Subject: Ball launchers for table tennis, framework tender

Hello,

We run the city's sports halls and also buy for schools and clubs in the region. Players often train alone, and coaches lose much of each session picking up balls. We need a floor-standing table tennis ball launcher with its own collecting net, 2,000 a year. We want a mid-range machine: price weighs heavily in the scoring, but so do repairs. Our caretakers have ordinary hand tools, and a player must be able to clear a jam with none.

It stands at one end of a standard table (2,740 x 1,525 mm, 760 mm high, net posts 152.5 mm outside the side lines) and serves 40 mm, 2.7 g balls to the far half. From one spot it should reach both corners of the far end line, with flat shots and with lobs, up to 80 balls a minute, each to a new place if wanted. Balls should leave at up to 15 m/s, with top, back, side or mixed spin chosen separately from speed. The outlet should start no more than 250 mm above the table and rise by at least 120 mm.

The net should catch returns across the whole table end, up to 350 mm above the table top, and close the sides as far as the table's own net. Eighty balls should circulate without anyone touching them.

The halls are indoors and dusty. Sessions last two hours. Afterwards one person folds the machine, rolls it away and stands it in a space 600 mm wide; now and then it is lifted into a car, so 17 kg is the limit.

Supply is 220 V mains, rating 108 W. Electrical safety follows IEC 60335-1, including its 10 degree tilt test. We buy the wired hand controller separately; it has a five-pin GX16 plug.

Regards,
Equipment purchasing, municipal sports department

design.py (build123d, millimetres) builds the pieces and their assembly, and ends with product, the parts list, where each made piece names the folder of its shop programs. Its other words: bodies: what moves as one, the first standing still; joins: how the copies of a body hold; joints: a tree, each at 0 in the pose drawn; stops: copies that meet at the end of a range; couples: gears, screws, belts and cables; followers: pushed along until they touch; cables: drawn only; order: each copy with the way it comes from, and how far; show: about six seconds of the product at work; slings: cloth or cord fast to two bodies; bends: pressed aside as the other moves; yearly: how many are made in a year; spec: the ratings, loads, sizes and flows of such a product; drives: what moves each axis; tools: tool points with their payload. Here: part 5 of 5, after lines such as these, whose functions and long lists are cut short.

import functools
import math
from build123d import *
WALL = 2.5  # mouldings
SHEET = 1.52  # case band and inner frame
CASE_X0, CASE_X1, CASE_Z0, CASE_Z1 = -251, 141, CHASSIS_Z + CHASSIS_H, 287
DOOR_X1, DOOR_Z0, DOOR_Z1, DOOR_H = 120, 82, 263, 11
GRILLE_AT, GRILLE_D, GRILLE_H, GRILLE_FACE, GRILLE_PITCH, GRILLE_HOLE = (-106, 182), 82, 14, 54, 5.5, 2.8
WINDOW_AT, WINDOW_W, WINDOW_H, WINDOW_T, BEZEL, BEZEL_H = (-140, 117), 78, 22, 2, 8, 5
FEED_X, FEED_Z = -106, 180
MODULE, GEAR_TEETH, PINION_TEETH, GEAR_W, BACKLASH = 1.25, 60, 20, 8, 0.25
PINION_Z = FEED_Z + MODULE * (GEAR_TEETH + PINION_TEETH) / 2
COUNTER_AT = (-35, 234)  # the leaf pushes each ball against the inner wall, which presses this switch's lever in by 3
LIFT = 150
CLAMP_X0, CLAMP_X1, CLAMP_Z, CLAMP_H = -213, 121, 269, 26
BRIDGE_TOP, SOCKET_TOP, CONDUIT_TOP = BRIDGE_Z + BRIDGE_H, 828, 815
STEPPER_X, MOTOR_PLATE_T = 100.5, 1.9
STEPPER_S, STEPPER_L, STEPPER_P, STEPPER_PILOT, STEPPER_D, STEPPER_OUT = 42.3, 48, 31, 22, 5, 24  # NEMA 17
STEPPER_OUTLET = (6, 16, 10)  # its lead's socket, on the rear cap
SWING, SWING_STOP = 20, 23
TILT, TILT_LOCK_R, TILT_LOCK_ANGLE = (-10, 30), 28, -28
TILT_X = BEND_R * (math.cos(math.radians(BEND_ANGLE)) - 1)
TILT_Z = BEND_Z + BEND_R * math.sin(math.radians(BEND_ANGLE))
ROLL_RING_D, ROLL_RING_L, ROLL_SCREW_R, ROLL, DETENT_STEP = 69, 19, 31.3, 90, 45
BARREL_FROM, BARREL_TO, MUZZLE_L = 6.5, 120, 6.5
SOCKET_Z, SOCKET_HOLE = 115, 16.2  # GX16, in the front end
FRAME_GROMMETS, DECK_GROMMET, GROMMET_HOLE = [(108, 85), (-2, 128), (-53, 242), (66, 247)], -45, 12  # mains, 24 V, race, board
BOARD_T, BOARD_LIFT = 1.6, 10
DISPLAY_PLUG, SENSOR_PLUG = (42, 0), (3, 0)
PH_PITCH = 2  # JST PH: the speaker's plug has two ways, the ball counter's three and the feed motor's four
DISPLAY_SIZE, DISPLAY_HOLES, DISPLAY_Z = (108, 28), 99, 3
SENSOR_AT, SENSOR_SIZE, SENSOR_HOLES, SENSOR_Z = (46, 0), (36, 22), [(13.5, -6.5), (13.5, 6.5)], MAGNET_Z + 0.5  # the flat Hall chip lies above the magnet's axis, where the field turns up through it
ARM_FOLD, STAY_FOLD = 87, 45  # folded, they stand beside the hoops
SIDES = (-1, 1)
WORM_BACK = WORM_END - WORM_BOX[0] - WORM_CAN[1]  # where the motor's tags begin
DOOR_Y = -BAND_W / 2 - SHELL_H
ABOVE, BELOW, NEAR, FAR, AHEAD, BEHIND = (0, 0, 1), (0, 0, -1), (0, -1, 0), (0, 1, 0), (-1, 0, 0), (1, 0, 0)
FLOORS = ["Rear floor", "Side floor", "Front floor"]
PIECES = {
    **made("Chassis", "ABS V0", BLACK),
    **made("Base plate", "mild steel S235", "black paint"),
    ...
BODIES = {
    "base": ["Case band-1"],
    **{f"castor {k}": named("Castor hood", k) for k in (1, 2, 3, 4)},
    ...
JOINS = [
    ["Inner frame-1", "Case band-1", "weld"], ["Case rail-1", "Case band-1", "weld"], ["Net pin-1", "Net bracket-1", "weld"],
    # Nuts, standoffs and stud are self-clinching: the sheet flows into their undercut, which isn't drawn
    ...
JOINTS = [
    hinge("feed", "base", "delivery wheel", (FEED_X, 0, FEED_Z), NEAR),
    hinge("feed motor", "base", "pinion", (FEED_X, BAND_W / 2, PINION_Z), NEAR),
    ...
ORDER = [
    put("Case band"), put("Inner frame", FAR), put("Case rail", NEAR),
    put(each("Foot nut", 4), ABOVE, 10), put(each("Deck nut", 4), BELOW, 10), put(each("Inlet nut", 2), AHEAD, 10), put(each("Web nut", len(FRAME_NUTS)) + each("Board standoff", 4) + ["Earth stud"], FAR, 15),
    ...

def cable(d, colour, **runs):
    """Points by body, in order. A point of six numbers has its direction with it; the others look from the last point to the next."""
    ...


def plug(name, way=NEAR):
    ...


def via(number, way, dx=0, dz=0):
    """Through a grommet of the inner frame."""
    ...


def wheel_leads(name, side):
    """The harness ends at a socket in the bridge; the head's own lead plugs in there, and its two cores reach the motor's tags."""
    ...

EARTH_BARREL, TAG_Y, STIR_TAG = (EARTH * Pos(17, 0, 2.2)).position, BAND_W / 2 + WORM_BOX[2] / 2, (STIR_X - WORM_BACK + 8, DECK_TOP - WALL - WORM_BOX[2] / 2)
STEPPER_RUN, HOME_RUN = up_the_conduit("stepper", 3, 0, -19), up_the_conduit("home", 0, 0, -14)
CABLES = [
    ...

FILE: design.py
    *[cable(1.5, colour, base=[(FEED_X + WORM_BACK - 8, TAG_Y, PINION_Z + side * 8, *AHEAD), (-183, TAG_Y + side * 2, 210, *BELOW), (-160, TAG_Y + side * 2, 200, *BEHIND), (-70, TAG_Y + side * 2, 206), (10, TAG_Y + side * 2, 234), (54, TAG_Y + side * 2, 237),
                               *via(3, NEAR, -2.2, side), (63, 6, 242 + side), (plug("feed")[0] + side * 1.5 * PH_PITCH, *plug("feed", FAR)[1:])]) for side, colour in zip(SIDES, ("black", "red"))],
    *[cable(1.5, colour, base=[(STIR_TAG[0], side * 8, STIR_TAG[1], *BEHIND), (-34, side * 4, 308), (DECK_GROMMET, side, CASE_Z1 + 4, *BELOW), (DECK_GROMMET, side, CLAMP_Z - CLAMP_H / 2, *BELOW), (-51, 10, 244 + side), *via(2, FAR, -1.5, side),
                               (-30, 46 + side, 238), (54, 47 + side, 238), *via(3, NEAR, 0, side), (70, 5, 242 + side), (plug("stirrer")[0] + side * 1.25, *plug("stirrer", FAR)[1:])]) for side, colour in zip(SIDES, ("black", "red"))],
    *[cable(1.2, "white", base=[(COUNTER_AT[0] - 9, 0, COUNTER_AT[1] + side * 8, *AHEAD), (-50, 10, 238 + side * 2), *via(2, FAR, 1.5, side), (-30, 36 + side, 233), (54, 52 + side, 239), *via(3, NEAR, 2.2, side), (77, 4, 242 + side),
                                (plug("counter")[0] + (side + 1) * PH_PITCH / 2, *plug("counter", FAR)[1:])]) for side in SIDES],
    cable(3.6, "grey", base=[(CASE_X0 + SHEET + 12, 0, SOCKET_Z, *BEHIND), (-205, -8, 92), (-170, -16, 78, *BEHIND), (-60, -16, 78, *BEHIND), (40, -8, 92), (64, -6, 128), (78, -2, 144), plug("controller", FAR)]),
    cable(3.6, "grey", base=[(WINDOW_AT[0] + DISPLAY_PLUG[0], DOOR_Y - DISPLAY_Z + BOARD_T, WINDOW_AT[1], *FAR), (-75, -36, 112, *BEHIND), (0, -36, 100), (55, -37, 116), (90, -34, 143), (102, -8, 145), plug("display", FAR)]),
    *[cable(1.2, colour, base=[(GRILLE_AT[0] + 18, DOOR_Y - DOOR_H - GRILLE_H + WALL + 6.8, GRILLE_AT[1] + side * 4, *FAR), (-60, -42, 190 + side, *BEHIND), (30, -38, 201 + side, *BEHIND),
                               (plug("speaker")[0] + side * PH_PITCH / 2, -10, plug("speaker")[2]), (plug("speaker")[0] + side * PH_PITCH / 2, *plug("speaker", FAR)[1:])]) for side, colour in zip(SIDES, ("red", "black"))],
    cable(3.6, "grey", base=STEPPER_RUN[0], mast=[*STEPPER_RUN[1], (52, 0, 835), (70, 0, 847, *ABOVE), (68, 0, 874, *ABOVE), (62, 0, 893, *ABOVE),
                                                (STEPPER_X - STEPPER_S / 2 - STEPPER_OUTLET[0], 0, BRIDGE_TOP + MOTOR_PLATE_T + STEPPER_L - STEPPER_OUTLET[2] / 2, *BEHIND)]),
    cable(2.4, "grey", base=HOME_RUN[0], mast=[*HOME_RUN[1], (40, 3, 831), (54, 6, 829), (70, 8, 830), (78, 2, 821), (69, -5, 815), (56, -6, 823), (49, -4, 838),  # a loop, so that the lid lifts 80 with the lead plugged in
                                             (SENSOR_AT[0] + SENSOR_PLUG[0], 0, SENSOR_Z - BOARD_T, *ABOVE)]),
    *wheel_leads("upper wheel", -1), *wheel_leads("lower wheel", 1),
]

# The cloth goes slack as the frame folds. What is sewn to a rod hangs between two bodies; some of it is also gathered up by the arms.
SLUNG = {("base", "stay {}"): ["Lower gusset", "Upper gusset", "Shoulder binding", "Rear roof", "Front roof"], ("base", "arm {}"): ["Back mesh", "Front side", "Hem binding", *FLOORS], ("arm {}", "stay {}"): ["Rear side", "Upright"]}
SLINGS = [*[[f"{name}-{k}", *[body.format(k) for body in bodies]] for bodies, names in SLUNG.items() for name in names for k in (1, 2)], ["Wall binding-1", "arm 1", "arm 2"]]
GATHERED = [pair for k, buckle in ((1, "Buckle plug-1"), (2, "Buckle socket-1")) for pair in (
    *[[f"{name}-{k}", f"Arm-{k}"] for name in ("Upper gusset", "Shoulder binding", "Rear roof")], [f"Rear roof-{k}", f"Net strap-{k}"], [f"Rear roof-{k}", buckle])]

product = {
    "name": "Table tennis ball launcher with collecting net",
    "yearly": 2000,
    "pieces": PIECES,
    "bodies": BODIES,
    "joins": JOINS,
    "joints": JOINTS,
    "stops": [{"joint": "height", "at": 0, "between": ["Collar-1", "Net collar-1"]}, {"joint": "height", "at": LIFT, "between": ["Stop screw-1", "Post-1"]},
              *[{"joint": f"{tube.lower()} {k}", "at": at, "between": [f"{tube} bolt-{2 * k - inner}", "Net bracket-1"]} for tube, fold, inner in (("Arm", ARM_FOLD, 1), ("Stay", STAY_FOLD, 0)) for k in (1, 2) for at in (0, fold)],
              *[{"joint": "tilt", "at": at, "between": ["Yoke-1", "Tilt knob-1"]} for at in TILT],
              *[{"joint": "roll", "at": at, "between": ["Stop pin-1", "Yoke-1"]} for at in (-ROLL, ROLL)]],
    "slings": SLINGS, "bends": GATHERED,
    "couples": [{"follows": "feed motor", "drive": "feed", "ratio": -GEAR_TEETH / PINION_TEETH, "between": ["Pinion-1", "Feed gear-1"]},
                {"follows": "swing motor", "drive": "swing", "between": ["Motor pulley-1", "Turret pulley-1"], "belt": "Belt-1"}],
    "followers": [{"joint": "detent", "between": ["Detent ball-1", "Barrel-1"], "toward": -1}],
    "drives": [{"joint": "feed", "by": ["Worm motor-1", "Worm motor shaft-1"], "rated": 1.3, "peak": 1.4, "speed": 60, "brake": True},
               {"joint": "stir", "by": ["Stirrer motor-1", "Stirrer motor shaft-1"], "rated": 0.28, "peak": 0.48, "speed": 360, "brake": True},
               {"joint": "swing", "by": ["Stepper-1", "Stepper shaft-1"], "rated": 0.75, "peak": 1.5, "speed": 120, "brake": False},
               *[{"joint": joint, "by": [f"Wheel motor-{k}", f"Wheel motor shaft-{k}"], "rated": 0.015, "peak": 0.03, "speed": 96000, "brake": False} for k, joint in ((1, "upper wheel"), (2, "lower wheel"))]],
    "tools": [{"on": "Barrel-1", "at": [TILT_X - BARREL_TO, 0, TILT_Z], "payload_kg": 0.0027}],
    "cables": CABLES,
    "order": ORDER,
    "show": [{"move": {"height": 50, "tilt": 10, "roll": 45}, "seconds": 1.5},
             {"move": {"feed": 36, "stir": 540, "swing": SWING, "upper wheel": 1800, "lower wheel": 1080}, "seconds": 1.5},
             {"move": {"feed": 72, "stir": 1080, "swing": -SWING / 2, "upper wheel": 3600, "lower wheel": 2160}, "seconds": 1.5},
             {"move": {"feed": 108, "stir": 1620, "upper wheel": 5400, "lower wheel": 3240, "shot": 1200}, "seconds": 1.5, "steady": True}],
    "spec": {"grams": 15300, "volts": 220, "watts": 108},
}
